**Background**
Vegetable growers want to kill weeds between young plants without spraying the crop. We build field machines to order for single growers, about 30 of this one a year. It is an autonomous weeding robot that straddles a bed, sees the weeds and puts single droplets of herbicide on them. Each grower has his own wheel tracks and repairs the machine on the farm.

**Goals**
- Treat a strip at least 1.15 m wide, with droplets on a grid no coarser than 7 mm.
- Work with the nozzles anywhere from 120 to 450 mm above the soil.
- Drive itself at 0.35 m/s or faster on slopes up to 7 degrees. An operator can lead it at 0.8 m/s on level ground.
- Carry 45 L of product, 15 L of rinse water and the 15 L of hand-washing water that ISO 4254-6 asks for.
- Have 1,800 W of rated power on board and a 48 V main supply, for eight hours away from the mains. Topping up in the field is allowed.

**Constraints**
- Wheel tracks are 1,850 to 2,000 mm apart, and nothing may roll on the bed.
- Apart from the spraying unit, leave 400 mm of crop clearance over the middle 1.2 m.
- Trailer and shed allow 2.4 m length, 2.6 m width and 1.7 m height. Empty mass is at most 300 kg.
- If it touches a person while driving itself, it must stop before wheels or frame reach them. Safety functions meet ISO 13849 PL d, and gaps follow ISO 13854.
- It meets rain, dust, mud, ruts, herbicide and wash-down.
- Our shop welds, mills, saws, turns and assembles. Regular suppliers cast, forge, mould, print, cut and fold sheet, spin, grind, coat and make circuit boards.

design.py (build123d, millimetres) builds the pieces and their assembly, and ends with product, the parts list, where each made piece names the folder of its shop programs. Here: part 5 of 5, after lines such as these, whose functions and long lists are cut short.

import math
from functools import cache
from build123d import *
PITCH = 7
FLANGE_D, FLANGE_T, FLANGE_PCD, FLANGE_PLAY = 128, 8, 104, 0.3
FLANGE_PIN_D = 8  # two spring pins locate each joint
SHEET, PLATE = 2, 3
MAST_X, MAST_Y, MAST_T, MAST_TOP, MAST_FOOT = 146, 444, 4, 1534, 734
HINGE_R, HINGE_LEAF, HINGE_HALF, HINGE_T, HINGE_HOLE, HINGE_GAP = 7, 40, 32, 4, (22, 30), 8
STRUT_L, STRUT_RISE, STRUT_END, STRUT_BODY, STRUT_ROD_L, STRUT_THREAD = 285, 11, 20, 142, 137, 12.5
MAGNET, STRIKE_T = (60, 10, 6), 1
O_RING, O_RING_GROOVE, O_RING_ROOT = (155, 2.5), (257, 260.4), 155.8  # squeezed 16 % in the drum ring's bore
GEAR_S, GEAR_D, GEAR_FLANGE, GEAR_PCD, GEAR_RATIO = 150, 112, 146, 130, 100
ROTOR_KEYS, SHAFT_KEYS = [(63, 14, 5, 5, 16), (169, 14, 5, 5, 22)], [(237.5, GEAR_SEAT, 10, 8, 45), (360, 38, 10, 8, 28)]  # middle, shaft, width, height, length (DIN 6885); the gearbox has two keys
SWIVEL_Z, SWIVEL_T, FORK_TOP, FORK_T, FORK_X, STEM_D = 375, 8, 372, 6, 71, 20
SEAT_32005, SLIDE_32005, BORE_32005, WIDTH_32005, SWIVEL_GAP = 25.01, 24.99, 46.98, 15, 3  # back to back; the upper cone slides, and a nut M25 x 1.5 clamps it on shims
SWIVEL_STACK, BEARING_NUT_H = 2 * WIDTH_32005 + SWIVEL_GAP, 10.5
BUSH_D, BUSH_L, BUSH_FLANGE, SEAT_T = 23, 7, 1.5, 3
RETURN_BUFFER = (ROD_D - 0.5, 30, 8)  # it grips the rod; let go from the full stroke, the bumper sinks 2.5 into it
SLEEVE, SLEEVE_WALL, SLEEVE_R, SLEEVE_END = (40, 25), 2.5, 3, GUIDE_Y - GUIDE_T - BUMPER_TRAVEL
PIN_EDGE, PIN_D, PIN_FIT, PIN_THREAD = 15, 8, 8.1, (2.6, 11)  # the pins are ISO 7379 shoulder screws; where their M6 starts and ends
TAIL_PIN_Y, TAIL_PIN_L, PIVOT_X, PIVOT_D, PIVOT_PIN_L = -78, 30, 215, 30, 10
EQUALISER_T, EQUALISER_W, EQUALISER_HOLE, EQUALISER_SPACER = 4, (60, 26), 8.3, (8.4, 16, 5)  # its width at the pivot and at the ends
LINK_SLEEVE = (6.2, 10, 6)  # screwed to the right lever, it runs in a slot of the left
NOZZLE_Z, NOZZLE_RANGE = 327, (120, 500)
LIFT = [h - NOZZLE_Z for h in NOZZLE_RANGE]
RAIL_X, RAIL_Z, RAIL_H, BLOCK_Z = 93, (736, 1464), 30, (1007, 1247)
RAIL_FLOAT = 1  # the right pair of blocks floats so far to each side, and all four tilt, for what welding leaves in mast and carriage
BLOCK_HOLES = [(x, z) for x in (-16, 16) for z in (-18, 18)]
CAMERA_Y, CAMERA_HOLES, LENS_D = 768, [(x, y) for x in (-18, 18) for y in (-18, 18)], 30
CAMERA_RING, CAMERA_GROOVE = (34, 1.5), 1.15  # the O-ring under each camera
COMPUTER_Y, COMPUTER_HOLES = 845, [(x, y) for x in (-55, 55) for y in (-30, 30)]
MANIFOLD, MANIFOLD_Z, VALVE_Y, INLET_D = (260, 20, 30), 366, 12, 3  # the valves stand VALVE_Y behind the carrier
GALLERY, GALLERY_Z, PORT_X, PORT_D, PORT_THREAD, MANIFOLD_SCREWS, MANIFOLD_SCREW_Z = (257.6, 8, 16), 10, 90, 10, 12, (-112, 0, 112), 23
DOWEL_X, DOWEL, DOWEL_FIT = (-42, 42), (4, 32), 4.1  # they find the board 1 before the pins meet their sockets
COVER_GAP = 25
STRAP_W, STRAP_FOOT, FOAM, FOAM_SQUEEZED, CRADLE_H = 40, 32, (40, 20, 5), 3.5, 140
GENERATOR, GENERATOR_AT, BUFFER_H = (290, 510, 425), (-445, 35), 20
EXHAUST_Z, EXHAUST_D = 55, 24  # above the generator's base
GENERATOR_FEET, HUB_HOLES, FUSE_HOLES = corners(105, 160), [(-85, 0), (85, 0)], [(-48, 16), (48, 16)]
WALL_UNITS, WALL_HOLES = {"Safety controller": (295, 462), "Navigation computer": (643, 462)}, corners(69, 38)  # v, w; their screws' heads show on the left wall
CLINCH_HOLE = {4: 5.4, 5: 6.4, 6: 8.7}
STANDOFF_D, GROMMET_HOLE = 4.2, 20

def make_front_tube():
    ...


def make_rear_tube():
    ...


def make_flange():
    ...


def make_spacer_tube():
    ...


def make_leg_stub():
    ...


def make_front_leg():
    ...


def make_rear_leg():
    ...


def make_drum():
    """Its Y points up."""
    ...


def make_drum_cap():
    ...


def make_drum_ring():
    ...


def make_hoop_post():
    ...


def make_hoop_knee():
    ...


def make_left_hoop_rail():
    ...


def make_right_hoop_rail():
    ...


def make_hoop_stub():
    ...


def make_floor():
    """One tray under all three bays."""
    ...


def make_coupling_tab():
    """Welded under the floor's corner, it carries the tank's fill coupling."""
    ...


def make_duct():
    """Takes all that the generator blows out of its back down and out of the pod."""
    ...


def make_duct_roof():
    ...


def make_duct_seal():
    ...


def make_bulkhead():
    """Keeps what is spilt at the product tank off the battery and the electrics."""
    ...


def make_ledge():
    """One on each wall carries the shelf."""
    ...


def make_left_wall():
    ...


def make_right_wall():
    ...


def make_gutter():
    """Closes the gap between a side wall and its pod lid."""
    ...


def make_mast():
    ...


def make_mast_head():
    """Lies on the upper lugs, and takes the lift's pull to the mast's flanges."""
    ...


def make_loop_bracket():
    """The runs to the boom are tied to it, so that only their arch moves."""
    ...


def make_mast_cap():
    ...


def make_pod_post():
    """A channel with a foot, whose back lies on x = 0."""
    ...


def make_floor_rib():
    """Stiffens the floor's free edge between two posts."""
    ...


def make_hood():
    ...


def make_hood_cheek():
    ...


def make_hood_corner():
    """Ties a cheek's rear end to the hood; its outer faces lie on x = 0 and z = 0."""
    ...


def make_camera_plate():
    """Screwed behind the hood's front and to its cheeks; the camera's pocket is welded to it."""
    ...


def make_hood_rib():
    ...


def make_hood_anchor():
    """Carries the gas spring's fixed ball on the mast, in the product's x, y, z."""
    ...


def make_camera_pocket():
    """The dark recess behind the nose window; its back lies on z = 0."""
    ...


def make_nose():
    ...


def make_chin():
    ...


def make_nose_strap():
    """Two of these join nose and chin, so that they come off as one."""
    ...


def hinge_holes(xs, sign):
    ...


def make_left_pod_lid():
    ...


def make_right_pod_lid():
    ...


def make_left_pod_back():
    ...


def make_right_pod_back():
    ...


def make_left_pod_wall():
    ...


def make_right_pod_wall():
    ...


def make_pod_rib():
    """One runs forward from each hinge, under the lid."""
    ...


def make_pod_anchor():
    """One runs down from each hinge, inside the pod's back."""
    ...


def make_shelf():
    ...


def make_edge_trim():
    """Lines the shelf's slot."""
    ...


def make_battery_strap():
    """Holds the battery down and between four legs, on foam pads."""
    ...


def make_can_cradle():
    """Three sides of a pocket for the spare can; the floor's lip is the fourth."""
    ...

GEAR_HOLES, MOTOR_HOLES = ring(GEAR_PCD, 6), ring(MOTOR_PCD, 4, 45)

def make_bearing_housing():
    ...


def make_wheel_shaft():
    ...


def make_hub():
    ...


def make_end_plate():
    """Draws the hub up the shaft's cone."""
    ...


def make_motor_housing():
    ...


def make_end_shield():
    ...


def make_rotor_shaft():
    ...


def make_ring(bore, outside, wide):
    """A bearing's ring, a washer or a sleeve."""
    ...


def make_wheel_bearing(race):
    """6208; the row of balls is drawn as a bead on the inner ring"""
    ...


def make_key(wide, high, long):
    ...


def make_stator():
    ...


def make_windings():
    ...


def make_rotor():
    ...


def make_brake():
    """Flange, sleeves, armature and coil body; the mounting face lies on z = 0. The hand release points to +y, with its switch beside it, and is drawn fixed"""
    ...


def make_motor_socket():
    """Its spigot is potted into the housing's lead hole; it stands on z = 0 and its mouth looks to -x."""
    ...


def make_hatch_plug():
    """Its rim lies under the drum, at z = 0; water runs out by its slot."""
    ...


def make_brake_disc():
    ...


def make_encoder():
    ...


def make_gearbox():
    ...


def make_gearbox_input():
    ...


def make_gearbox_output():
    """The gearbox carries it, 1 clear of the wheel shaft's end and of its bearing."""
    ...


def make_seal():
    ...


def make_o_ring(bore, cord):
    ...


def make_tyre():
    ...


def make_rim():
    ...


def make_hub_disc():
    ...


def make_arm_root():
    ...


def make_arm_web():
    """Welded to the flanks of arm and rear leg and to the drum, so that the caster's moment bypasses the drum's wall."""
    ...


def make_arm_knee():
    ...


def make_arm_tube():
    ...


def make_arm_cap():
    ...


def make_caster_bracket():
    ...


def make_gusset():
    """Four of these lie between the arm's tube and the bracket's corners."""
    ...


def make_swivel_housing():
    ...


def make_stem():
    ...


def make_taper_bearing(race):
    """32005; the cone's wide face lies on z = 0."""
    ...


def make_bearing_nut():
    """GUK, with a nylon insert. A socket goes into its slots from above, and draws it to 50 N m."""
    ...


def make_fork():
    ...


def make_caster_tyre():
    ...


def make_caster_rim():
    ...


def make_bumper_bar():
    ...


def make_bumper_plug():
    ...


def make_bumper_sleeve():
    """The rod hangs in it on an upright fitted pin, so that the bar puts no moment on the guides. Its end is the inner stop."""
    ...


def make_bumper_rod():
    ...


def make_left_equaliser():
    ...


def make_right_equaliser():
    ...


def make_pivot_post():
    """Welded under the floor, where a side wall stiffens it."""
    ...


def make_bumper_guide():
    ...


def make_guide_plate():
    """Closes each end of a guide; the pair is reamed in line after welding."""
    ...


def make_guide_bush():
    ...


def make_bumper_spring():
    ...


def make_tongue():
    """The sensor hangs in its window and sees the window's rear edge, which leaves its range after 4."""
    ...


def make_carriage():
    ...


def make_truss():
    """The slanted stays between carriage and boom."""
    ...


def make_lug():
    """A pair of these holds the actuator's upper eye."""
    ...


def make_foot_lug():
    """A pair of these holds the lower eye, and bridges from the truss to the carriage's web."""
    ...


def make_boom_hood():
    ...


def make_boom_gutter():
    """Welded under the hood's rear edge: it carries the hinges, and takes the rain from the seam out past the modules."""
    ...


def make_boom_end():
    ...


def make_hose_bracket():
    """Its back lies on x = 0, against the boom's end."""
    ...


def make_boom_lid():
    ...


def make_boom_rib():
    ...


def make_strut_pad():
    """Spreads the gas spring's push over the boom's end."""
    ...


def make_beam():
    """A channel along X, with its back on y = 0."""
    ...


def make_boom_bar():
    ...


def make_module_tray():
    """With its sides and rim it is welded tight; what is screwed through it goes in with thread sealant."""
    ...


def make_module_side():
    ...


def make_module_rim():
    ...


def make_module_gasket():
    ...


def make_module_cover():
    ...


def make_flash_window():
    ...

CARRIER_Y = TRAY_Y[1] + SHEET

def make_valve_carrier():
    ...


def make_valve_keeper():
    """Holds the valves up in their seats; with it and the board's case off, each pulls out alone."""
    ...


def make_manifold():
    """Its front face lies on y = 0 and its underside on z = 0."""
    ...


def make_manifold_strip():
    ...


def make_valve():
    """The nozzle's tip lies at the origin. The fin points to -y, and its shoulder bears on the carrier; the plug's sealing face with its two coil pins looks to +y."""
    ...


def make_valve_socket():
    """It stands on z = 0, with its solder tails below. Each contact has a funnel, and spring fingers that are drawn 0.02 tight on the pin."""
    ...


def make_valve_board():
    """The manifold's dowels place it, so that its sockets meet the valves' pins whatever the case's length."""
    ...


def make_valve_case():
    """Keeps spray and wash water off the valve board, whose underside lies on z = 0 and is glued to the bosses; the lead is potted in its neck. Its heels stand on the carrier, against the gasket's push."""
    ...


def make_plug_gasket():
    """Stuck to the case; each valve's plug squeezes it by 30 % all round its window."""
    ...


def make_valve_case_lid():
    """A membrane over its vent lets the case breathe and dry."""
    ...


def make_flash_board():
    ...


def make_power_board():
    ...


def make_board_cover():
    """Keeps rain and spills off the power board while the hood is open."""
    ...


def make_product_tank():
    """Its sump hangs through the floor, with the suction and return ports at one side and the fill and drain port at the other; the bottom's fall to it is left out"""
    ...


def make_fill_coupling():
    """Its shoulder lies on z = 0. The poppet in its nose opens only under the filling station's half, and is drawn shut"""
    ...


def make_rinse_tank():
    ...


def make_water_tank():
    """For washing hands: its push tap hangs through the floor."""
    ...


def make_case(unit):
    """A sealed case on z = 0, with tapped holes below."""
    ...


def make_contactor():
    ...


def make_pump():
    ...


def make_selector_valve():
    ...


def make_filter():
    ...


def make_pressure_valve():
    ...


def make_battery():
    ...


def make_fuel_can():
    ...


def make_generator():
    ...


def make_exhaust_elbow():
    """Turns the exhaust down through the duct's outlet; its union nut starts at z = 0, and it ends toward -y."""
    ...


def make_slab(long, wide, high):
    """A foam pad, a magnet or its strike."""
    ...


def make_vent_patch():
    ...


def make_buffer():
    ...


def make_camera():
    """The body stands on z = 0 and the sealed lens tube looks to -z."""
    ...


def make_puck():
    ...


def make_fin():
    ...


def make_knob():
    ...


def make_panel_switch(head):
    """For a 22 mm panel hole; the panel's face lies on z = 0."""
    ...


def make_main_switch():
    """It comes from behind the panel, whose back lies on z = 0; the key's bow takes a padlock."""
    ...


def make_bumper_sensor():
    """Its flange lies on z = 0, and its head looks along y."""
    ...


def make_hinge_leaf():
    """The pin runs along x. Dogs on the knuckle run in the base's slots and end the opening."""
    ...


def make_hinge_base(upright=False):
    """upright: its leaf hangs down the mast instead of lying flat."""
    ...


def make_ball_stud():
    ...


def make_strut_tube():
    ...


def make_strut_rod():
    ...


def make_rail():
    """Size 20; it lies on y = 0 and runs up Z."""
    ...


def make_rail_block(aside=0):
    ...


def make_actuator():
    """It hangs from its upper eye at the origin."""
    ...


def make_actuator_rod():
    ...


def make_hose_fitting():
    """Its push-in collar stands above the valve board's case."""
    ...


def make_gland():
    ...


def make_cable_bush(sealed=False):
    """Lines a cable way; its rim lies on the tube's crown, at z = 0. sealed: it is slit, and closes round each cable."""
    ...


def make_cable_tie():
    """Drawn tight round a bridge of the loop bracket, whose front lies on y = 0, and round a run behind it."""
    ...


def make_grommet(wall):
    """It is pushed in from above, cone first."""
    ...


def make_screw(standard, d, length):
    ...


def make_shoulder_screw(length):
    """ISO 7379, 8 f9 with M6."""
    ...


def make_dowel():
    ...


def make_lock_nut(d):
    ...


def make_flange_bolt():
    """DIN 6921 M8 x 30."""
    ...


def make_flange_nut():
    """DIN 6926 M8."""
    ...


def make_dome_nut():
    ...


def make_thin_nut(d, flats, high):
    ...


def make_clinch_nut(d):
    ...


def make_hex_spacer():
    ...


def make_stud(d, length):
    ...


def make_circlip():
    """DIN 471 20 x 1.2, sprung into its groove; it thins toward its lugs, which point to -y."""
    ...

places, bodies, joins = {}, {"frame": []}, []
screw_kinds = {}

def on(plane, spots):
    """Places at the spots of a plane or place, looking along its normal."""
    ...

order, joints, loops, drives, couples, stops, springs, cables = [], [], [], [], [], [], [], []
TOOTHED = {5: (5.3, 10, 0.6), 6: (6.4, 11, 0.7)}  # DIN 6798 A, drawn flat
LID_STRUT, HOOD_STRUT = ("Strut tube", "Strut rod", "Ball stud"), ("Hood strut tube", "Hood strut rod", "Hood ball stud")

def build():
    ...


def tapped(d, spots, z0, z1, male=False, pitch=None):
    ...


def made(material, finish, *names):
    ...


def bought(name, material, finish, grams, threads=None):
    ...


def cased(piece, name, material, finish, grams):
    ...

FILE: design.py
def piece_list():
    dark, yellow, black, axis = "#34363a paint", "#e3cf45 paint", "black plastic", [(0, 0)]
    sheet, solid = "aluminium 5052-H32", "aluminium 6061-T6"
    motor = "potted brushless kit motor 48 V, stator 85 x 23, rotor bore 51, 2.4 N m, 2400 rpm, with Hall sensors and thermistor"
    gearbox = "planetary gearbox 112, three stages, 100 to 1, 400 N m peak, keyed hollow input 14, output 38 with two keyways"
    brake = "spring-applied brake size 06, sprung for 2 N m, 24 V, bore 14, 87 x 42.3, flange, latching hand release with monitoring switch, M12 socket for coil and switch"
    encoder = "magnetic kit encoder, ring 32, bore 12, 4096 steps, 5 V, M12 socket"
    wheel = "pneumatic drive wheel 6.00-18, chevron tyre 730 x 160 on a dished rim, 4 x 160"
    caster = "pneumatic wheel 3.50-6, 348 x 98, ball bearings on a sleeve of bore 12, 180 kg"
    hinges = "hinge 64 x 80, stainless pin, stops at 80 deg"
    upright = "hinge 64 x 80 with tapped angle leaf, stainless pin, stops at 55 deg"
    struts = {pieces: f"gas spring 8/18, stroke 100, length 285, {force} N, ball sockets" for pieces, force in ((LID_STRUT, 150), (HOOD_STRUT, 400))}
    rails = {pieces: f"hard-anodised slide rail 20, 728 long, with two self-aligning polymer-lined carriages, 7.4 kN{more}" for pieces, more in ((("Rail", "Rail block"), ""), (("Floating rail", "Floating block"), ", floating 1 to each side"))}
    taper = "taper roller bearing 32005-RS, 25 x 47 x 15, sealed on its outer side, C0 37 kN"
    panel_thread = tapped(22, axis, 0, -16, True, 1.5)
    actuator = "electric linear actuator 24 V, 2000 N, 15 mm/s, stroke 400, self-locking, adjustable end switches, the outer one set to 380, position feedback"
    stub = {"male": True, "d": EXHAUST_D, "pitch": 1.5, "from": [0, GENERATOR[1] / 2, EXHAUST_Z], "to": [0, GENERATOR[1] / 2 + 14, EXHAUST_Z]}
    return {
        **made(solid, dark, "Front tube", "Rear tube", "Flange", "Spacer tube", "Leg stub", "Front leg", "Rear leg", "Drum", "Drum cap", "Drum ring"),
        **made(solid, dark, "Hoop post", "Hoop knee", "Left hoop rail", "Right hoop rail", "Hoop stub"),
        **made(solid, dark, "Arm root", "Arm knee", "Arm tube", "Arm cap", "Bumper bar", "Bumper sleeve", "Bumper guide", "Beam", "Boom bar", "Strut pad", "Mast head", "Arm web", "Ledge", "Pivot post"),
        **made(sheet, dark, "Floor", "Left wall", "Right wall", "Gutter", "Mast", "Mast cap", "Lug", "Hood cheek", "Camera pocket", "Left pod wall", "Right pod wall", "Caster bracket", "Guide plate", "Tongue"),
        **made(sheet, dark, "Pod post", "Floor rib", "Can cradle", "Carriage", "Truss", "Boom hood", "Boom end", "Hub disc", "Foot lug", "Gusset", "Loop bracket", "Hood anchor"),
        **made(sheet, dark, "Duct", "Duct roof", "Bulkhead", "Boom gutter", "Camera plate", "Coupling tab"),
        **made(sheet, "#34363a anodised aluminium", "Left equaliser", "Right equaliser"),
        **made(sheet, yellow, "Hood", "Nose", "Chin", "Left pod lid", "Right pod lid", "Left pod back", "Right pod back", "Boom lid", "Hood rib", "Pod rib", "Pod anchor", "Boom rib"),
        **made(sheet, "anodised aluminium", "Shelf", "Battery strap", "Nose strap", "Module tray", "Module side", "Module rim", "Module cover", "Valve carrier", "Valve keeper", "Hood corner", "Hose bracket"),
        **made("PA12", black, "Valve case", "Valve case lid"),
        **made("foam", "black rubber", "Module gasket", "Plug gasket"),
        **made(solid, "anodised aluminium", "Motor housing", "End shield"),
        **made("stainless steel 316", "stainless steel", "Manifold", "Manifold strip"),
        **made(solid, dark, "Bearing housing", "Swivel housing"),
        **made("steel C45", "steel", "Wheel shaft", "Rotor shaft"),
        **made("steel C45", "zinc steel", "Hub"),
        **made("structural steel S355", dark, "Stem", "Fork"),
        **made("steel C45", dark, "End plate"),
        **made("stainless steel 304", "stainless steel", "Bumper rod", "Bumper spring"),
        **made("acrylic", "clear", "Flash window", "Board cover"),
        **made("FR4", "green", "Valve board", "Flash board", "Power board"),
        "Stator": bought(motor, "laminated silicon steel", "steel", 291),
        "Windings": bought(motor, "copper, potted", "copper", 87),
        "Rotor": bought(motor, "steel ring with neodymium magnets", "nickel", 191),
        "Gearbox": bought(gearbox, "steel", "blackened steel", 5200, tapped(5, MOTOR_HOLES, GEAR_S, GEAR_S + 14)),
        "Gearbox input": bought(gearbox, "steel", "steel", 160),
        "Gearbox output": bought(gearbox, "steel", "steel", 740),
        "Brake": bought(brake, "mild steel S235", "zinc steel", 1070),
        "Brake disc": bought(brake, "steel hub, aluminium disc with linings", "black", 80),
        "Encoder": bought(encoder, "aluminium", "black paint", 70),
        "Encoder ring": bought(encoder, "steel", "steel", 60),
        "Motor socket": bought("angled motor socket, 3 power poles 40 A and 6 signal poles, keyed, spigot 10", "zinc", "nickel", 30),
        "Hatch plug": bought("rubber drain plug for a 40 mm hole", "rubber EPDM", "black rubber", 9),
        "Hub screw M12x35": bought("button head screw ISO 7380 M12 x 35, class 10.9", "steel", "zinc steel", 39, tapped(12, axis, 0, -35, True)),
        "Flange bolt M8x30": bought("hex flange bolt M8 x 30, class 8.8, zinc plated, DIN 6921", "steel", "zinc steel", 20.3, tapped(8, axis, -2.5, -30, True)),
        "Flange nut M8": bought("self-locking hex flange nut M8, zinc plated, DIN 6926", "steel", "zinc steel", 8, tapped(8, axis, 0, 9.4)),
        "Spring pin": bought("slotted spring pin ISO 8752 8 x 16", "stainless spring steel", "stainless steel", 3.7),
        "Shaft seal": bought("rotary shaft seal 55 x 72 x 8, type AS, nbr", "rubber", "black rubber", 32),
        "O-ring": {"bought": "ORING 155x2.5"},
        "Camera O-ring": {"bought": "ORING 34x1.5"},
        "Bearing 6208 inner": bought("ball bearing 6208-2RS, 40 x 80 x 18", "bearing steel", "steel", 120),
        "Bearing 6208 outer": bought("ball bearing 6208-2RS, 40 x 80 x 18", "bearing steel", "steel", 250),
        **{f"Bearing 6003 {race}": {"bought": "BEARING 6003"} for race in ("inner", "outer")},
        "Bearing 32005 inner": bought(taper, "bearing steel", "steel", 75),
        "Bearing 32005 outer": bought(taper, "bearing steel", "steel", 38),
        **{f"Key {w}x{h}x{n}": bought(f"parallel key DIN 6885 A {w} x {h} x {n}", "steel C45", "steel", round(w * h * n * 0.0075)) for _, _, w, h, n in ROTOR_KEYS + SHAFT_KEYS},
        "Tyre": bought(wheel, "rubber", "#2e2a27 rubber", 9500),
        "Rim": bought(wheel, "aluminium", "#24272d paint", 4300),
        "Caster tyre": bought(caster, "rubber", "#2e2a27 rubber", 1500),
        "Caster rim": bought(caster, "steel", dark, 950),
        "Caster hub sleeve": bought(caster, "steel", "zinc steel", 150),
        "Bearing nut": bought("self-locking slotted nut GUK M25 x 1.5 with nylon insert, 40 x 10.5", "steel", "zinc steel", 45, tapped(25, axis, 0, BEARING_NUT_H, pitch=1.5)),
        "Shim pack": bought("shim rings DIN 988 25 x 35, 0.1 to 1 thick, 3 in all", "steel", "steel", 11),
        **{f"Shoulder screw 8x{n}": bought(f"shoulder screw 8 x {n}, M6, ISO 7379, A2", "stainless steel", "stainless steel", round(7 + 0.4 * n), tapped(6, axis, *[-n - z for z in PIN_THREAD], True)) for n in (PIVOT_PIN_L, SLEEVE[1], TAIL_PIN_L)},
        "Equaliser spacer": bought("round spacer M8 x 5, bore 8.4, outside 16, nylon", "PA6", black, 0.8),
        "Link sleeve": bought("round spacer M6 x 6, bore 6.2, outside 10, stainless", "stainless steel", "stainless steel", 2.3),
        "Return buffer": bought("polyurethane buffer ring 19.5 x 30 x 8, 90 Shore A", "rubber", "black rubber", 4),
        "Circlip 20": {**bought("shaft circlip DIN 471 20 x 1.2, groove 19 x 1.3, stainless", "stainless spring steel", "stainless steel", 1.3), "flexible": True},
        "Bumper plug": bought("rubber tube plug 45 x 2.5", "rubber EPDM", "#34363a rubber", 18),
        "Guide bush": bought("flanged polymer bush 20 x 23 x 7", "acetal (POM)", black, 1.6),
        "Bumper sensor": bought("inductive safety sensor PL d with slotted flange and side face 30 x 30, opens at 10 mm on all metals, four cores: 24 V, 0 V and two OSSD outputs", "PBT", black, 80),
        **{rail: bought(name, "aluminium", "anodised aluminium", 620) for (rail, _), name in rails.items()},
        **{slider: bought(name, "aluminium", "anodised aluminium", 150, [{"male": False, "d": 5, "pitch": 0.8, "from": [x, RAIL_H, z], "to": [x, RAIL_H - 7, z]} for x, z in BLOCK_HOLES]) for (_, slider), name in rails.items()},
        "Actuator": bought(actuator, "aluminium", "black paint", 2400),
        "Actuator rod": bought(actuator, "stainless steel", "stainless steel", 700),
        "Hinge leaf": bought(hinges, "zinc", "black paint", 85),
        "Hinge base": bought(hinges, "zinc", "black paint", 95),
        "Hood hinge leaf": bought(upright, "zinc", "black paint", 85),
        "Hood hinge base": bought(upright, "zinc", "black paint", 95, [{"male": False, "d": 5, "pitch": 0.8, "from": list(a.position), "to": list(b.position)} for a, b in zip(*[on(Rot(90 + PITCH, 0, 0) * Pos(0, 0, z), hinge_holes([0], -1)) for z in (HINGE_R, HINGE_R - 2 * HINGE_T)])]),
        **{tube: bought(name, "mild steel S235", "black paint", 101) for (tube, _, _), name in struts.items()},
        **{rod: bought(name, "steel C35", "chrome", 68) for (_, rod, _), name in struts.items()},
        **{stud: bought(name, "zinc steel", "zinc steel", 9.2, tapped(6, axis, 0, -STRUT_THREAD, True)) for (_, _, stud), name in struts.items()},
        "Magnet": bought("self-adhesive bar magnet 60 x 10 x 6 in a steel channel, 15 N", "steel with ferrite magnets", "nickel", 22),
        "Strike": bought("self-adhesive strike plate 60 x 10 x 1", "stainless steel 430", "stainless steel", 4.6),
        "Knob": bought("mushroom knob 30, M6 insert", "PA6", black, 14, tapped(6, axis, 0, 14)),
        "RTK antenna": bought("multi-band GNSS puck antenna 76, M12 stud, 5 V", "ASA", "white plastic", 140, tapped(12, axis, 0, -14, True, 1.5)),
        "Fin antenna": bought("4G and Wi-Fi fin antenna, M12 stud", "ASA", "#2a2a2c plastic", 260, tapped(12, axis, 0, -14, True, 1.5)),
        "Camera": bought("IP67 colour camera 4 MP with lens, GMSL, 12 V 3 W", "aluminium", "black paint", 160, tapped(3, CAMERA_HOLES, 0, 8)),
        "Stop knob": bought("sealed one-piece emergency stop switch IP67, M22, knob 34, 2 NC, 24 V 6 A", "PA6", "#e8801a plastic", 70, panel_thread),
        "Stop button": bought("sealed one-piece emergency stop switch IP67, M22, mushroom 40, 2 NC, 24 V 6 A", "PA6", "red plastic", 65, panel_thread),
        "Reset button": bought("sealed lit push button IP67, M22, 1 NO, 24 V 2 A", "PA6", "blue plastic", 45, panel_thread),
        "Key switch": bought("sealed key switch IP67, M22, two positions, 1 NO and 1 NC, 24 V 2 A", "PA6", black, 70, panel_thread),
        "Main switch": bought("lockable battery isolator switch IP67, M22, 48 V 150 A, covered studs", "PA6", "red plastic", 190, tapped(22, axis, 0, 14, True, 1.5)),
        "Panel nut M22": bought("panel nut M22 x 1.5", "PA6", black, 2, tapped(22, axis, 0, 5, pitch=1.5)),
        "Thin nut M12": bought("panel nut M12 x 1.5", "brass", "nickel", 2, tapped(12, axis, 0, 3, pitch=1.5)),
        "Cable bush": bought("open cable bush 25 x 21 x 8", "rubber EPDM", "black rubber", 2),
        "Cable seal": bought("slit cable seal 25 x 8, bores 7, 5 and 5", "rubber EPDM", "black rubber", 6),
        "Edge trim": bought("edge trim for 2 mm sheet, 750 long", "rubber EPDM", "black rubber", 9),
        "Duct seal": bought("self-adhesive silicone foam strip 12 x 10, 940 long, 200 C", "foam", "black rubber", 28),
        "Cable tie": bought("cable tie 4.8 x 200, UV-proof", "PA6", black, 1),
        "Gland": {"bought": "GLAND M12"},
        **{f"Grommet {t}": bought(f"EPDM cable grommet, bore 14, for a 20 mm hole in {t} mm sheet", "rubber EPDM", "black rubber", 2) for t in (SHEET, PLATE, MAST_T)},
        "Generator": bought("petrol inverter generator 230 V 1800 W, 3.6 L tank, earthed socket, runs only while its remote contact is closed", "PP", "#b3261e plastic", 21000, tapped(8, GENERATOR_FEET, 0, 14) + [stub]),
        "Exhaust elbow": bought("exhaust elbow 24 with union nut M24 x 1.5 and spark screen", "stainless steel 304", "stainless steel", 130, tapped(EXHAUST_D, axis, 0, 12, pitch=1.5)),
        "Rubber buffer": bought("rubber buffer 30 x 20, M8 stud and M8 nut", "rubber", "black rubber", 35, tapped(8, axis, 0, 10) + tapped(8, axis, BUFFER_H, BUFFER_H + 12, True)),
        "Fuel can": bought("spare fuel can 5 L", "HDPE", "green plastic", 550),
        "Battery": bought("sealed LiFePO4 battery IP65, 48 V 30 Ah with BMS, thermistor, 80 A fuse and pole caps", "ABS", black, 14000),
        "Foam pad": bought("self-adhesive EPDM foam pad 40 x 20 x 5", "foam", "black rubber", 0.6),
        **cased("Product tank", "rotomoulded tank 52 L with vented cap and overfill float, strainer, level sensor, sump, and push-in ports for one 22 hose and two 12 x 8 tubes", "HDPE", "white plastic", 4200),
        "Fill coupling": bought("dry-break bulkhead coupling DN 12, M22 x 1.5, FKM, 6 bar, push-in port for 22 hose", "PP", black, 45, tapped(22, axis, 0, 14, True, 1.5)),
        **cased("Rinse tank", "rotomoulded tank 17 L with vented cap, dip tube and push-in port for 12 x 8 tube", "HDPE", "white plastic", 1800),
        **cased("Water tank", "rotomoulded tank 15 L with vented cap and tap", "HDPE", "white plastic", 1650),
        **cased("Charger", "sealed battery charger 230 V to 48 V 25 A, fused, earthed", "aluminium", "anodised aluminium", 3600),
        **cased("Pump", "diaphragm pump 24 V 40 W, 2.5 L/min, bypass at 4 bar, FKM, CAN, push-in ports for 12 x 8 tube", "PP", black, 2000),
        **cased("Selector valve", "motorised three-way ball valve 24 V 5 W, 6 bar, CAN, push-in ports for 12 x 8 tube", "PP", "blue plastic", 480),
        **cased("Filter", "line filter 40 um, 6 bar, push-in ports for 12 x 8 tube", "PP", "grey plastic", 320),
        **cased("Pressure valve", "electric back-pressure valve with sensor, 24 V 8 W, 0 to 4 bar, CAN, push-in ports for 12 x 8 tube", "PP", "grey plastic", 450),
        **cased("Motor controller", "sealed two-channel brushless servo controller IP65, 48 V 2 x 40 A, logic on 24 V, safe torque off, current limit for each direction, encoder repeat, CAN", "aluminium", "black paint", 1100),
        **cased("Contactor", "sealed DC contactor 48 V 100 A with mirror contact, 24 V coil with fast suppressor, opens in 10 ms", "PA6", black, 380),
        **cased("Precharge resistor", "aluminium-clad precharge resistor 47 ohm 50 W", "aluminium", "anodised aluminium", 60),
        **cased("Lift driver", "DC motor driver 24 V 12 A, current limit for each direction with back-off, CAN", "aluminium", "black paint", 180),
        **cased("Converter", "sealed DC converter 48 V to 24 V 15 A, fused", "aluminium", "anodised aluminium", 750),
        **cased("Inclinometer", "two-axis safety inclinometer with gyro, PL d, IP67, 24 V 1 W, CANopen Safety, M12 socket", "aluminium", "black paint", 130),
        "Navigation computer": bought("fanless navigation computer IP67 with RTK receiver, 4G, Wi-Fi and CAN, 24 V 30 W", "aluminium", "black paint", 1200, tapped(4, WALL_HOLES, 0, 10)),
        "Safety controller": bought("mobile safety controller IP67, PL d, 24 V 8 W: pulsed and OSSD inputs, monitored reset, speed monitor, contactor feedback, two 1 A brake outputs, force-guided 16 A contacts, CANopen Safety", "aluminium", "yellow paint", 800, tapped(4, WALL_HOLES, 0, 10)),
        "Fuse block": bought("sealed fuse block 58 V: an 80 A through bar, fuses of 20 A and 15 A, a minus bar and an earth terminal", "PA6", black, 190, tapped(4, FUSE_HOLES, 0, 10)),
        "Module computer": bought("embedded GPU computer 24 V 25 W with flash and valve outputs", "aluminium", "black paint", 600, tapped(4, COMPUTER_HOLES, 0, 10)),
        "Boom hub": bought("five-port Ethernet and power hub, 48 V to 24 V 35 A, soft start, fused, valve rail behind a two-channel safety relay, IP67", "aluminium", "black paint", 1000, tapped(4, HUB_HOLES, 0, 10)),
        "Valve": bought("micro solenoid droplet valve 6 mm, 24 V 2 W, 1.0 mm nozzle, 3 mm inlet with FKM seal, two 0.6 pins at 2.54 in a flat sealing face", "stainless steel", "stainless steel", 4),
        "Valve socket": bought("turned-pin socket strip 1 x 2, 2.54 pitch, 4.2 high, gold-plated spring contacts for pins of 0.4 to 0.64, 3 A, solder tails 0.5", "brass contacts in PPS", black, 0.15),
        "Vent patch": bought("self-adhesive vent membrane 13, water-repellent acrylic on nylon fleece, IP67", "PA6", "white plastic", 0.1),
        "Dowel pin": {"bought": f"ISO2338 {DOWEL[0]}x{DOWEL[1]}", "finish": "stainless steel"},
        "Hose fitting": bought("long push-in fitting M10, bore 7, with sealing ring, for 12 x 8 tube", "stainless steel 316", "stainless steel", 52, tapped(PORT_D, axis, 0, -10, True)),
        "Hex spacer": bought("hexagon spacer M3 x 25, male and female", "brass", "nickel", 5.5, tapped(3, axis, 0, -6, True) + tapped(3, axis, COVER_GAP, COVER_GAP - 7)),
        "Standoff M3x12": {"bought": "STANDOFF M3x12"},
        "Stud M5x15": {"bought": "STUD M5x15"},
        "Stud M4x20": {"bought": "STUD M4x20"},
        **{f"Washer M{d}": {"bought": f"ISO7089 M{d}"} for d in (4, 6, 10, 12, 20)},
        **{f"Toothed washer M{d}": bought(f"serrated lock washer DIN 6798 A {size[0]}, A2", "stainless steel", "stainless steel", d / 16) for d, size in TOOTHED.items()},
        **{f"Ring terminal M{d}": bought(f"crimp ring terminal M{d}, 2.5 mm2", "copper", "tin", d / 10) for d in (5, 6)},
        "Large washer M5": bought("large washer ISO 7094 5.5 x 18 x 2", "stainless steel", "stainless steel", 3.6),
        "Dome nut M5": {"bought": "DIN1587 M5"},
        **{f"Lock nut M{d}": {"bought": f"ISO10511 M{d}"} for d in (4, 5, 6, 8, 10, 12)},
        **{f"Clinch nut M{d}": {"bought": f"CLINCH M{d}"} for d in CLINCH_HOLE},
        **{piece: {"bought": kind, "finish": "zinc steel"} for piece, kind in screw_kinds.items()},
    }


if __name__ == "__main__":
    build()
    assembly = Compound(children=[
        *[p * make_floor() for p in places["Floor"]],  # Floor
        *[p * make_front_tube() for p in places["Front tube"]],  # Front tube
        *[p * make_rear_tube() for p in places["Rear tube"]],  # Rear tube
        *[p * make_duct() for p in places["Duct"]],  # Duct
        *[p * make_duct_roof() for p in places["Duct roof"]],  # Duct roof
        *[p * make_mast() for p in places["Mast"]],  # Mast
        *[p * make_lug() for p in places["Lug"]],  # Lug
        *[p * make_mast_head() for p in places["Mast head"]],  # Mast head
        *[p * make_flange() for p in places["Flange"]],  # Flange
        *[p * make_bumper_guide() for p in places["Bumper guide"]],  # Bumper guide
        *[p * make_guide_plate() for p in places["Guide plate"]],  # Guide plate
        *[p * make_pivot_post() for p in places["Pivot post"]],  # Pivot post
        *[p * make_coupling_tab() for p in places["Coupling tab"]],  # Coupling tab
        *[p * make_left_wall() for p in places["Left wall"]],  # Left wall
        *[p * make_ledge() for p in places["Ledge"]],  # Ledge
        *[p * make_hoop_post() for p in places["Hoop post"]],  # Hoop post
        *[p * make_hoop_knee() for p in places["Hoop knee"]],  # Hoop knee
        *[p * make_hoop_stub() for p in places["Hoop stub"]],  # Hoop stub
        *[p * make_left_hoop_rail() for p in places["Left hoop rail"]],  # Left hoop rail
        *[p * make_gutter() for p in places["Gutter"]],  # Gutter
        *[p * make_pod_post() for p in places["Pod post"]],  # Pod post
        *[p * make_clinch_nut(5) for p in places["Clinch nut M5"]],  # Clinch nut M5
        *[p * make_floor_rib() for p in places["Floor rib"]],  # Floor rib
        *[p * make_right_wall() for p in places["Right wall"]],  # Right wall
        *[p * make_right_hoop_rail() for p in places["Right hoop rail"]],  # Right hoop rail
        *[p * make_bulkhead() for p in places["Bulkhead"]],  # Bulkhead
        *[p * make_loop_bracket() for p in places["Loop bracket"]],  # Loop bracket
        *[p * make_can_cradle() for p in places["Can cradle"]],  # Can cradle
        *[p * make_stud(4, 20) for p in places["Stud M4x20"]],  # Stud M4x20
        *[p * make_stud(5, 15) for p in places["Stud M5x15"]],  # Stud M5x15
        *[p * make_clinch_nut(6) for p in places["Clinch nut M6"]],  # Clinch nut M6
        *[p * make_drum() for p in places["Drum"]],  # Drum
        *[p * make_drum_cap() for p in places["Drum cap"]],  # Drum cap
        *[p * make_drum_ring() for p in places["Drum ring"]],  # Drum ring
        *[p * make_front_leg() for p in places["Front leg"]],  # Front leg
        *[p * make_leg_stub() for p in places["Leg stub"]],  # Leg stub
        *[p * make_rear_leg() for p in places["Rear leg"]],  # Rear leg
        *[p * make_arm_root() for p in places["Arm root"]],  # Arm root
        *[p * make_arm_web() for p in places["Arm web"]],  # Arm web
        *[p * make_arm_knee() for p in places["Arm knee"]],  # Arm knee
        *[p * make_arm_tube() for p in places["Arm tube"]],  # Arm tube
        *[p * make_arm_cap() for p in places["Arm cap"]],  # Arm cap
        *[p * make_caster_bracket() for p in places["Caster bracket"]],  # Caster bracket
        *[p * make_gusset() for p in places["Gusset"]],  # Gusset
        *[p * make_cable_bush() for p in places["Cable bush"]],  # Cable bush
        *[p * make_hatch_plug() for p in places["Hatch plug"]],  # Hatch plug
        *[p * make_spacer_tube() for p in places["Spacer tube"]],  # Spacer tube
        *[p * make_ring(5, FLANGE_PIN_D, 2 * FLANGE_T) for p in places["Spring pin"]],  # Spring pin
        *[p * make_flange_nut() for p in places["Flange nut M8"]],  # Flange nut M8
        *[p * make_lock_nut(8) for p in places["Lock nut M8"]],  # Lock nut M8
        *[p * make_flange_bolt() for p in places["Flange bolt M8x30"]],  # Flange bolt M8x30
        *[p * make_wheel_shaft() for p in places["Wheel shaft"]],  # Wheel shaft
        *[p * make_wheel_bearing("inner") for p in places["Bearing 6208 inner"]],  # Bearing 6208 inner
        *[p * make_wheel_bearing("outer") for p in places["Bearing 6208 outer"]],  # Bearing 6208 outer
        *[p * make_key(10, 8, 45) for p in places["Key 10x8x45"]],  # Key 10x8x45
        *[p * make_key(10, 8, 28) for p in places["Key 10x8x28"]],  # Key 10x8x28
        *[p * make_bearing_housing() for p in places["Bearing housing"]],  # Bearing housing
        *[p * make_o_ring(*O_RING) for p in places["O-ring"]],  # O-ring
        *[p * make_seal() for p in places["Shaft seal"]],  # Shaft seal
        *[p * make_gearbox() for p in places["Gearbox"]],  # Gearbox
        *[p * make_gearbox_input() for p in places["Gearbox input"]],  # Gearbox input
        *[p * make_gearbox_output() for p in places["Gearbox output"]],  # Gearbox output
        *[p * make_screw("ISO4762", 8, 30) for p in places["Cap screw M8x30"]],  # Cap screw M8x30
        *[p * make_motor_housing() for p in places["Motor housing"]],  # Motor housing
        *[p * make_stator() for p in places["Stator"]],  # Stator
        *[p * make_windings() for p in places["Windings"]],  # Windings
        *[p * make_motor_socket() for p in places["Motor socket"]],  # Motor socket
        *[p * make_rotor_shaft() for p in places["Rotor shaft"]],  # Rotor shaft
        *[p * make_rotor() for p in places["Rotor"]],  # Rotor
        *[p * make_ring(17, 22.8, 10) for p in places["Bearing 6003 inner"]],  # Bearing 6003 inner
        *[p * make_ring(22.9, 35, 10) for p in places["Bearing 6003 outer"]],  # Bearing 6003 outer
        *[p * make_key(5, 5, 16) for p in places["Key 5x5x16"]],  # Key 5x5x16
        *[p * make_key(5, 5, 22) for p in places["Key 5x5x22"]],  # Key 5x5x22
        *[p * make_end_shield() for p in places["End shield"]],  # End shield
        *[p * make_screw("ISO4762", 5, 80) for p in places["Cap screw M5x80"]],  # Cap screw M5x80
        *[p * make_brake() for p in places["Brake"]],  # Brake
        *[p * make_brake_disc() for p in places["Brake disc"]],  # Brake disc
        *[p * make_ring(12, 32, 12) for p in places["Encoder ring"]],  # Encoder ring
        *[p * make_encoder() for p in places["Encoder"]],  # Encoder
        *[p * make_screw("ISO4762", 4, 55) for p in places["Cap screw M4x55"]],  # Cap screw M4x55
        *[p * make_screw("ISO4762", 8, 25) for p in places["Cap screw M8x25"]],  # Cap screw M8x25
        *[p * make_hub() for p in places["Hub"]],  # Hub
        *[p * make_end_plate() for p in places["End plate"]],  # End plate
        *[p * make_screw("ISO7380", 12, 35) for p in places["Hub screw M12x35"]],  # Hub screw M12x35
        *[p * make_tyre() for p in places["Tyre"]],  # Tyre
        *[p * make_rim() for p in places["Rim"]],  # Rim
        *[p * make_hub_disc() for p in places["Hub disc"]],  # Hub disc
        *[p * make_ring(13, 24, 2.5) for p in places["Washer M12"]],  # Washer M12
        *[p * make_screw("ISO4762", 12, 25) for p in places["Cap screw M12x25"]],  # Cap screw M12x25
        *[p * make_swivel_housing() for p in places["Swivel housing"]],  # Swivel housing
        *[p * make_taper_bearing("inner") for p in places["Bearing 32005 inner"]],  # Bearing 32005 inner
        *[p * make_taper_bearing("outer") for p in places["Bearing 32005 outer"]],  # Bearing 32005 outer
        *[p * make_fork() for p in places["Fork"]],  # Fork
        *[p * make_stem() for p in places["Stem"]],  # Stem
        *[p * make_bearing_nut() for p in places["Bearing nut"]],  # Bearing nut
        *[p * make_ring(25.1, 35, SWIVEL_GAP) for p in places["Shim pack"]],  # Shim pack
        *[p * make_caster_tyre() for p in places["Caster tyre"]],  # Caster tyre
        *[p * make_caster_rim() for p in places["Caster rim"]],  # Caster rim
        *[p * make_ring(12.2, 19.9, 2 * (FORK_X - FORK_T)) for p in places["Caster hub sleeve"]],  # Caster hub sleeve
        *[p * make_screw("ISO4017", 12, 160) for p in places["Hex bolt M12x160"]],  # Hex bolt M12x160
        *[p * make_lock_nut(12) for p in places["Lock nut M12"]],  # Lock nut M12
        *[p * make_bumper_bar() for p in places["Bumper bar"]],  # Bumper bar
        *[p * make_tongue() for p in places["Tongue"]],  # Tongue
        *[p * make_bumper_sleeve() for p in places["Bumper sleeve"]],  # Bumper sleeve
        *[p * make_bumper_plug() for p in places["Bumper plug"]],  # Bumper plug
        *[p * make_bumper_rod() for p in places["Bumper rod"]],  # Bumper rod
        *[p * make_shoulder_screw(SLEEVE[1]) for p in places["Shoulder screw 8x25"]],  # Shoulder screw 8x25
        *[p * make_shoulder_screw(TAIL_PIN_L) for p in places["Shoulder screw 8x30"]],  # Shoulder screw 8x30
        *[p * make_shoulder_screw(PIVOT_PIN_L) for p in places["Shoulder screw 8x10"]],  # Shoulder screw 8x10
        *[p * make_left_equaliser() for p in places["Left equaliser"]],  # Left equaliser
        *[p * make_right_equaliser() for p in places["Right equaliser"]],  # Right equaliser
        *[p * make_ring(*EQUALISER_SPACER) for p in places["Equaliser spacer"]],  # Equaliser spacer
        *[p * make_ring(*LINK_SLEEVE) for p in places["Link sleeve"]],  # Link sleeve
        *[p * make_screw("ISO4762", 6, 20) for p in places["Cap screw M6x20"]],  # Cap screw M6x20
        *[p * make_ring(*RETURN_BUFFER) for p in places["Return buffer"]],  # Return buffer
        *[p * make_guide_bush() for p in places["Guide bush"]],  # Guide bush
        *[p * make_bumper_spring() for p in places["Bumper spring"]],  # Bumper spring
        *[p * make_ring(21, 37, SEAT_T) for p in places["Washer M20"]],  # Washer M20
        *[p * make_bumper_sensor() for p in places["Bumper sensor"]],  # Bumper sensor
        *[p * make_ring(4.3, 9, 0.8) for p in places["Washer M4"]],  # Washer M4
        *[p * make_lock_nut(4) for p in places["Lock nut M4"]],  # Lock nut M4
        *[p * make_circlip() for p in places["Circlip 20"]],  # Circlip 20
        *[p * make_rail() for p in places["Rail"]],  # Rail
        *[p * make_rail_block() for p in places["Rail block"]],  # Rail block
        *[p * make_rail() for p in places["Floating rail"]],  # Floating rail
        *[p * make_rail_block(RAIL_FLOAT) for p in places["Floating block"]],  # Floating block
        *[p * make_screw("ISO4762", 5, 20) for p in places["Cap screw M5x20"]],  # Cap screw M5x20
        *[p * make_lock_nut(5) for p in places["Lock nut M5"]],  # Lock nut M5
        *[p * make_ring(5.5, 18, 2) for p in places["Large washer M5"]],  # Large washer M5
        *[p * make_dome_nut() for p in places["Dome nut M5"]],  # Dome nut M5
        *[p * make_cable_bush(True) for p in places["Cable seal"]],  # Cable seal
        *[p * make_grommet(SHEET) for p in places["Grommet 2"]],  # Grommet 2
        *[p * make_grommet(PLATE) for p in places["Grommet 3"]],  # Grommet 3
        *[p * make_grommet(MAST_T) for p in places["Grommet 4"]],  # Grommet 4
        *[p * make_case("Fuse block") for p in places["Fuse block"]],  # Fuse block
        *[p * make_product_tank() for p in places["Product tank"]],  # Product tank
        *[p * make_screw("ISO7380", 8, 20) for p in places["Button screw M8x20"]],  # Button screw M8x20
        *[p * make_case("Charger") for p in places["Charger"]],  # Charger
        *[p * make_screw("ISO7380", 5, 12) for p in places["Button screw M5x12"]],  # Button screw M5x12
        *[p * make_ring(5.3, 10, 1) for p in places["Ring terminal M5"]],  # Ring terminal M5
        *[p * make_ring(*TOOTHED[5]) for p in places["Toothed washer M5"]],  # Toothed washer M5
        *[p * make_fill_coupling() for p in places["Fill coupling"]],  # Fill coupling
        *[p * make_battery() for p in places["Battery"]],  # Battery
        *[p * make_battery_strap() for p in places["Battery strap"]],  # Battery strap
        *[p * make_slab(*FOAM) for p in places["Foam pad"]],  # Foam pad
        *[p * make_screw("ISO4762", 6, 12) for p in places["Cap screw M6x12"]],  # Cap screw M6x12
        *[p * make_shelf() for p in places["Shelf"]],  # Shelf
        *[p * make_edge_trim() for p in places["Edge trim"]],  # Edge trim
        *[p * make_ring(3, STANDOFF_D, 12) for p in places["Standoff M3x12"]],  # Standoff M3x12
        *[p * make_power_board() for p in places["Power board"]],  # Power board
        *[p * make_hex_spacer() for p in places["Hex spacer"]],  # Hex spacer
        *[p * make_board_cover() for p in places["Board cover"]],  # Board cover
        *[p * make_screw("ISO7380", 3, 6) for p in places["Button screw M3x6"]],  # Button screw M3x6
        *[p * make_case("Motor controller") for p in places["Motor controller"]],  # Motor controller
        *[p * make_screw("ISO7380", 4, 10) for p in places["Button screw M4x10"]],  # Button screw M4x10
        *[p * make_contactor() for p in places["Contactor"]],  # Contactor
        *[p * make_case("Precharge resistor") for p in places["Precharge resistor"]],  # Precharge resistor
        *[p * make_case("Lift driver") for p in places["Lift driver"]],  # Lift driver
        *[p * make_case("Converter") for p in places["Converter"]],  # Converter
        *[p * make_case("Inclinometer") for p in places["Inclinometer"]],  # Inclinometer
        *[p * make_screw("ISO7380", 5, 10) for p in places["Button screw M5x10"]],  # Button screw M5x10
        *[p * make_case("Navigation computer") for p in places["Navigation computer"]],  # Navigation computer
        *[p * make_case("Safety controller") for p in places["Safety controller"]],  # Safety controller
        *[p * make_panel_switch("mushroom") for p in places["Stop button"]],  # Stop button
        *[p * make_panel_switch("button") for p in places["Reset button"]],  # Reset button
        *[p * make_panel_switch("key") for p in places["Key switch"]],  # Key switch
        *[p * make_main_switch() for p in places["Main switch"]],  # Main switch

        *[p * make_thin_nut(22, 27, 5) for p in places["Panel nut M22"]],  # Panel nut M22
        *[p * make_chin() for p in places["Chin"]],  # Chin
        *[p * make_nose() for p in places["Nose"]],  # Nose
        *[p * make_nose_strap() for p in places["Nose strap"]],  # Nose strap
        *[p * make_hood() for p in places["Hood"]],  # Hood
        *[p * make_hood_rib() for p in places["Hood rib"]],  # Hood rib
        *[p * make_camera_plate() for p in places["Camera plate"]],  # Camera plate
        *[p * make_camera_pocket() for p in places["Camera pocket"]],  # Camera pocket
        *[p * make_hood_cheek() for p in places["Hood cheek"]],  # Hood cheek
        *[p * make_hood_corner() for p in places["Hood corner"]],  # Hood corner
        *[p * make_o_ring(*CAMERA_RING) for p in places["Camera O-ring"]],  # Camera O-ring
        *[p * make_camera() for p in places["Camera"]],  # Camera
        *[p * make_screw("ISO7380", 3, 8) for p in places["Button screw M3x8"]],  # Button screw M3x8
        *[p * make_puck() for p in places["RTK antenna"]],  # RTK antenna
        *[p * make_thin_nut(12, 15, 3) for p in places["Thin nut M12"]],  # Thin nut M12
        *[p * make_fin() for p in places["Fin antenna"]],  # Fin antenna
        *[p * make_hinge_leaf() for p in places["Hood hinge leaf"]],  # Hood hinge leaf
        *[p * make_hinge_base(True) for p in places["Hood hinge base"]],  # Hood hinge base
        *[p * make_slab(*MAGNET[:2], STRIKE_T) for p in places["Strike"]],  # Strike
        *[p * make_slab(*MAGNET) for p in places["Magnet"]],  # Magnet
        *[p * make_strut_tube() for p in places["Strut tube"]],  # Strut tube
        *[p * make_strut_rod() for p in places["Strut rod"]],  # Strut rod
        *[p * make_ball_stud() for p in places["Ball stud"]],  # Ball stud
        *[p * make_strut_tube() for p in places["Hood strut tube"]],  # Hood strut tube
        *[p * make_strut_rod() for p in places["Hood strut rod"]],  # Hood strut rod
        *[p * make_ball_stud() for p in places["Hood ball stud"]],  # Hood ball stud
        *[p * make_hood_anchor() for p in places["Hood anchor"]],  # Hood anchor
        *[p * make_lock_nut(6) for p in places["Lock nut M6"]],  # Lock nut M6
        *[p * make_screw("ISO7380", 6, 12) for p in places["Button screw M6x12"]],  # Button screw M6x12
        *[p * make_pressure_valve() for p in places["Pressure valve"]],  # Pressure valve
        *[p * make_pump() for p in places["Pump"]],  # Pump
        *[p * make_selector_valve() for p in places["Selector valve"]],  # Selector valve
        *[p * make_filter() for p in places["Filter"]],  # Filter
        *[p * make_rinse_tank() for p in places["Rinse tank"]],  # Rinse tank
        *[p * make_water_tank() for p in places["Water tank"]],  # Water tank
        *[p * make_duct_seal() for p in places["Duct seal"]],  # Duct seal
        *[p * make_generator() for p in places["Generator"]],  # Generator
        *[p * make_buffer() for p in places["Rubber buffer"]],  # Rubber buffer
        *[p * make_screw("ISO7380", 8, 12) for p in places["Button screw M8x12"]],  # Button screw M8x12
        *[p * make_exhaust_elbow() for p in places["Exhaust elbow"]],  # Exhaust elbow
        *[p * make_fuel_can() for p in places["Fuel can"]],  # Fuel can
        *[p * make_left_pod_wall() for p in places["Left pod wall"]],  # Left pod wall
        *[p * make_left_pod_back() for p in places["Left pod back"]],  # Left pod back
        *[p * make_left_pod_lid() for p in places["Left pod lid"]],  # Left pod lid
        *[p * make_pod_anchor() for p in places["Pod anchor"]],  # Pod anchor
        *[p * make_pod_rib() for p in places["Pod rib"]],  # Pod rib
        *[p * make_knob() for p in places["Knob"]],  # Knob
        *[p * make_hinge_leaf() for p in places["Hinge leaf"]],  # Hinge leaf
        *[p * make_hinge_base() for p in places["Hinge base"]],  # Hinge base
        *[p * make_right_pod_wall() for p in places["Right pod wall"]],  # Right pod wall
        *[p * make_right_pod_back() for p in places["Right pod back"]],  # Right pod back
        *[p * make_right_pod_lid() for p in places["Right pod lid"]],  # Right pod lid
        *[p * make_boom_hood() for p in places["Boom hood"]],  # Boom hood
        *[p * make_beam() for p in places["Beam"]],  # Beam
        *[p * make_boom_end() for p in places["Boom end"]],  # Boom end
        *[p * make_hose_bracket() for p in places["Hose bracket"]],  # Hose bracket
        *[p * make_boom_gutter() for p in places["Boom gutter"]],  # Boom gutter
        *[p * make_strut_pad() for p in places["Strut pad"]],  # Strut pad
        *[p * make_boom_bar() for p in places["Boom bar"]],  # Boom bar
        *[p * make_truss() for p in places["Truss"]],  # Truss
        *[p * make_foot_lug() for p in places["Foot lug"]],  # Foot lug
        *[p * make_carriage() for p in places["Carriage"]],  # Carriage
        *[p * make_case("Boom hub") for p in places["Boom hub"]],  # Boom hub
        *[p * make_panel_switch("knob") for p in places["Stop knob"]],  # Stop knob
        *[p * make_ring(6.4, 12, 1) for p in places["Ring terminal M6"]],  # Ring terminal M6
        *[p * make_ring(*TOOTHED[6]) for p in places["Toothed washer M6"]],  # Toothed washer M6
        *[p * make_screw("ISO7380", 6, 16) for p in places["Button screw M6x16"]],  # Button screw M6x16
        *[p * make_actuator() for p in places["Actuator"]],  # Actuator
        *[p * make_actuator_rod() for p in places["Actuator rod"]],  # Actuator rod
        *[p * make_ring(10.5, 20, 2) for p in places["Washer M10"]],  # Washer M10
        *[p * make_screw("ISO4017", 10, 60) for p in places["Hex bolt M10x60"]],  # Hex bolt M10x60
        *[p * make_lock_nut(10) for p in places["Lock nut M10"]],  # Lock nut M10
        *[p * make_screw("ISO4762", 5, 10) for p in places["Cap screw M5x10"]],  # Cap screw M5x10
        *[p * make_mast_cap() for p in places["Mast cap"]],  # Mast cap
        *[p * make_clinch_nut(4) for p in places["Clinch nut M4"]],  # Clinch nut M4
        *[p * make_cable_tie() for p in places["Cable tie"]],  # Cable tie
        *[p * make_module_tray() for p in places["Module tray"]],  # Module tray
        *[p * make_module_side() for p in places["Module side"]],  # Module side
        *[p * make_module_rim() for p in places["Module rim"]],  # Module rim
        *[p * make_flash_window() for p in places["Flash window"]],  # Flash window
        *[p * make_flash_board() for p in places["Flash board"]],  # Flash board
        *[p * make_case("Module computer") for p in places["Module computer"]],  # Module computer
        *[p * make_gland() for p in places["Gland"]],  # Gland
        *[p * make_module_gasket() for p in places["Module gasket"]],  # Module gasket
        *[p * make_module_cover() for p in places["Module cover"]],  # Module cover
        *[p * make_screw("ISO7380", 4, 8) for p in places["Button screw M4x8"]],  # Button screw M4x8
        *[p * make_valve_carrier() for p in places["Valve carrier"]],  # Valve carrier
        *[p * make_valve() for p in places["Valve"]],  # Valve
        *[p * make_valve_keeper() for p in places["Valve keeper"]],  # Valve keeper
        *[p * make_manifold() for p in places["Manifold"]],  # Manifold
        *[p * make_manifold_strip() for p in places["Manifold strip"]],  # Manifold strip
        *[p * make_dowel() for p in places["Dowel pin"]],  # Dowel pin
        *[p * make_hose_fitting() for p in places["Hose fitting"]],  # Hose fitting
        *[p * make_screw("ISO4762", 4, 20) for p in places["Cap screw M4x20"]],  # Cap screw M4x20
        *[p * make_valve_case() for p in places["Valve case"]],  # Valve case
        *[p * make_valve_case_lid() for p in places["Valve case lid"]],  # Valve case lid
        *[p * make_valve_board() for p in places["Valve board"]],  # Valve board
        *[p * make_valve_socket() for p in places["Valve socket"]],  # Valve socket
        *[p * make_plug_gasket() for p in places["Plug gasket"]],  # Plug gasket
        *[p * make_vent_patch() for p in places["Vent patch"]],  # Vent patch
        *[p * make_screw("ISO4762", 4, 50) for p in places["Cap screw M4x50"]],  # Cap screw M4x50
        *[p * make_ring(6.4, 12, 1.6) for p in places["Washer M6"]],  # Washer M6
        *[p * make_boom_lid() for p in places["Boom lid"]],  # Boom lid
        *[p * make_boom_rib() for p in places["Boom rib"]],  # Boom rib
    ])
    product = {
        "name": "Single-droplet weeding robot",
        "yearly": 30,
        "pieces": piece_list(),
        "bodies": bodies,
        "joins": joins,
        "joints": joints,
        "loops": loops,
        "drives": drives,
        "couples": couples,
        "stops": stops,
        "springs": springs,
        "tools": [{"on": "Valve carrier-3", "at": [0, CARRIER_Y + VALVE_Y, NOZZLE_Z], "payload_kg": 2}],  # the liquid in hoses and manifolds
        "rolls": {"along": [0, -1, 0], "wheels": [["left wheel", "Tyre-1"], ["right wheel", "Tyre-2"], ["caster wheel", "Caster tyre-1"]]},
        "carries": [{"on": ["Product tank-1"], "newtons": 620}, {"on": ["Rinse tank-1", "Water tank-1"], "newtons": 320}, {"on": ["Fuel can-1"], "newtons": 40}],
        # Supply rails
        #   230 V, 8 A: generator to charger, three cores with earth.
        #   48 V, 80 A: the charger (25 A) lies on the battery's poles, under the battery's fuse; the main switch parts both from all else. Behind it the fuse block gives
        #     15 A to the converter, 20 A to the boom hub (13 A with all valves open), and through two contactors in series the motor controller's power stage (2 x 40 A peak).
        #     Only that stage's capacitors, 2 mF, lie behind the precharge resistor: they are full in 0.5 s.
        #     The boom's supply has three cores: plus from its fuse, minus from the block's minus bar, which has its own lead to the battery, and earth.
        #   24 V, 15 A: converter to the power board, whose fuses feed navigation computer and safety controller. The latter feeds the motor controller's logic and,
        #     through its contacts, both brakes, pump, valves and lift driver.
        #   24 V, 35 A: the boom hub to five modules of 4.7 A each at most; computers and cameras on one pair of cores, valves on another behind the hub's safety relay.
        # Wheel motors and encoders: the motor controller. Brakes and their releases' switches: the safety controller. Three cables run inside each front leg.
        # Lift: the lift driver, by a cable up the mast; going down it backs off as soon as its current rises.
        # Safety controller: both stop knobs in series (by its cable to the boom hub, which also works that relay) and the stop button on two pulsed channels each;
        #   the bumper sensor on a socket with 24 V, 0 V and two OSSD inputs; the inclinometer on a socket with 24 V, 0 V and CAN.
        #   A stop takes torque and brake current off the drives at once, drops both contactors and the 24 V of all that moves or sprays, and is reported on the CAN;
        #   all computers run on. It stays latched until the reset button is pressed and let go, and both contactors' mirror contacts have closed.
        #   It holds the generator's remote contact closed, so that the stop buttons and the main switch also stop the generator.
        #   While a brake's release is pulled it gives no torque and flashes the reset button; at each start it tries each brake with 160 N m against the encoder.
        #   It reads both encoders, and trips above 0.5 m/s, falling evenly from 2 degrees of slope to 0.4 m/s at 8, and at more than 8 degrees; the robot would tip at 16.
        #   Backward the drives give 200 N m each, against 570 N m that at least hold the caster down.
        #   Only with the key at manual, and while its leader holds the control from behind it, may it go at 0.9 m/s on the level, or be backed off a pressed bumper or a slope.
        # Nose camera, antennas and tank gauge: the navigation computer. Its CAN runs to safety controller, motor controller and lift driver, and to pressure valve, selector and pump.
        # Earth: from the charger's mains inlet to a stud in the floor; from a stud in the bulkhead, which is welded to it, to the fuse block, and by a core of the boom's supply to the hub and the boom's stud.
        # Modules: one cable each from the boom hub; each computer feeds its camera, its flash board and its valve board.
        "cables": cables,
        "order": order,
        "show": [
            {"move": {"lift": LIFT[1]}, "seconds": 0.8},
            {"move": {"roll": -400, "caster": 180}, "seconds": 1},
            {"move": {"roll": 0, "caster": 0}, "seconds": 1},
            {"move": {"lift": LIFT[0] + 50}, "seconds": 1},
            {"move": {"roll": 1250}, "seconds": 2.5, "steady": True},
            {"move": {"lift": 0}, "seconds": 0.7},
        ],
        "spec": {"grams": 268000, "size": [None, 2290, 1540], "volts": 48, "watts": 1800},
    }
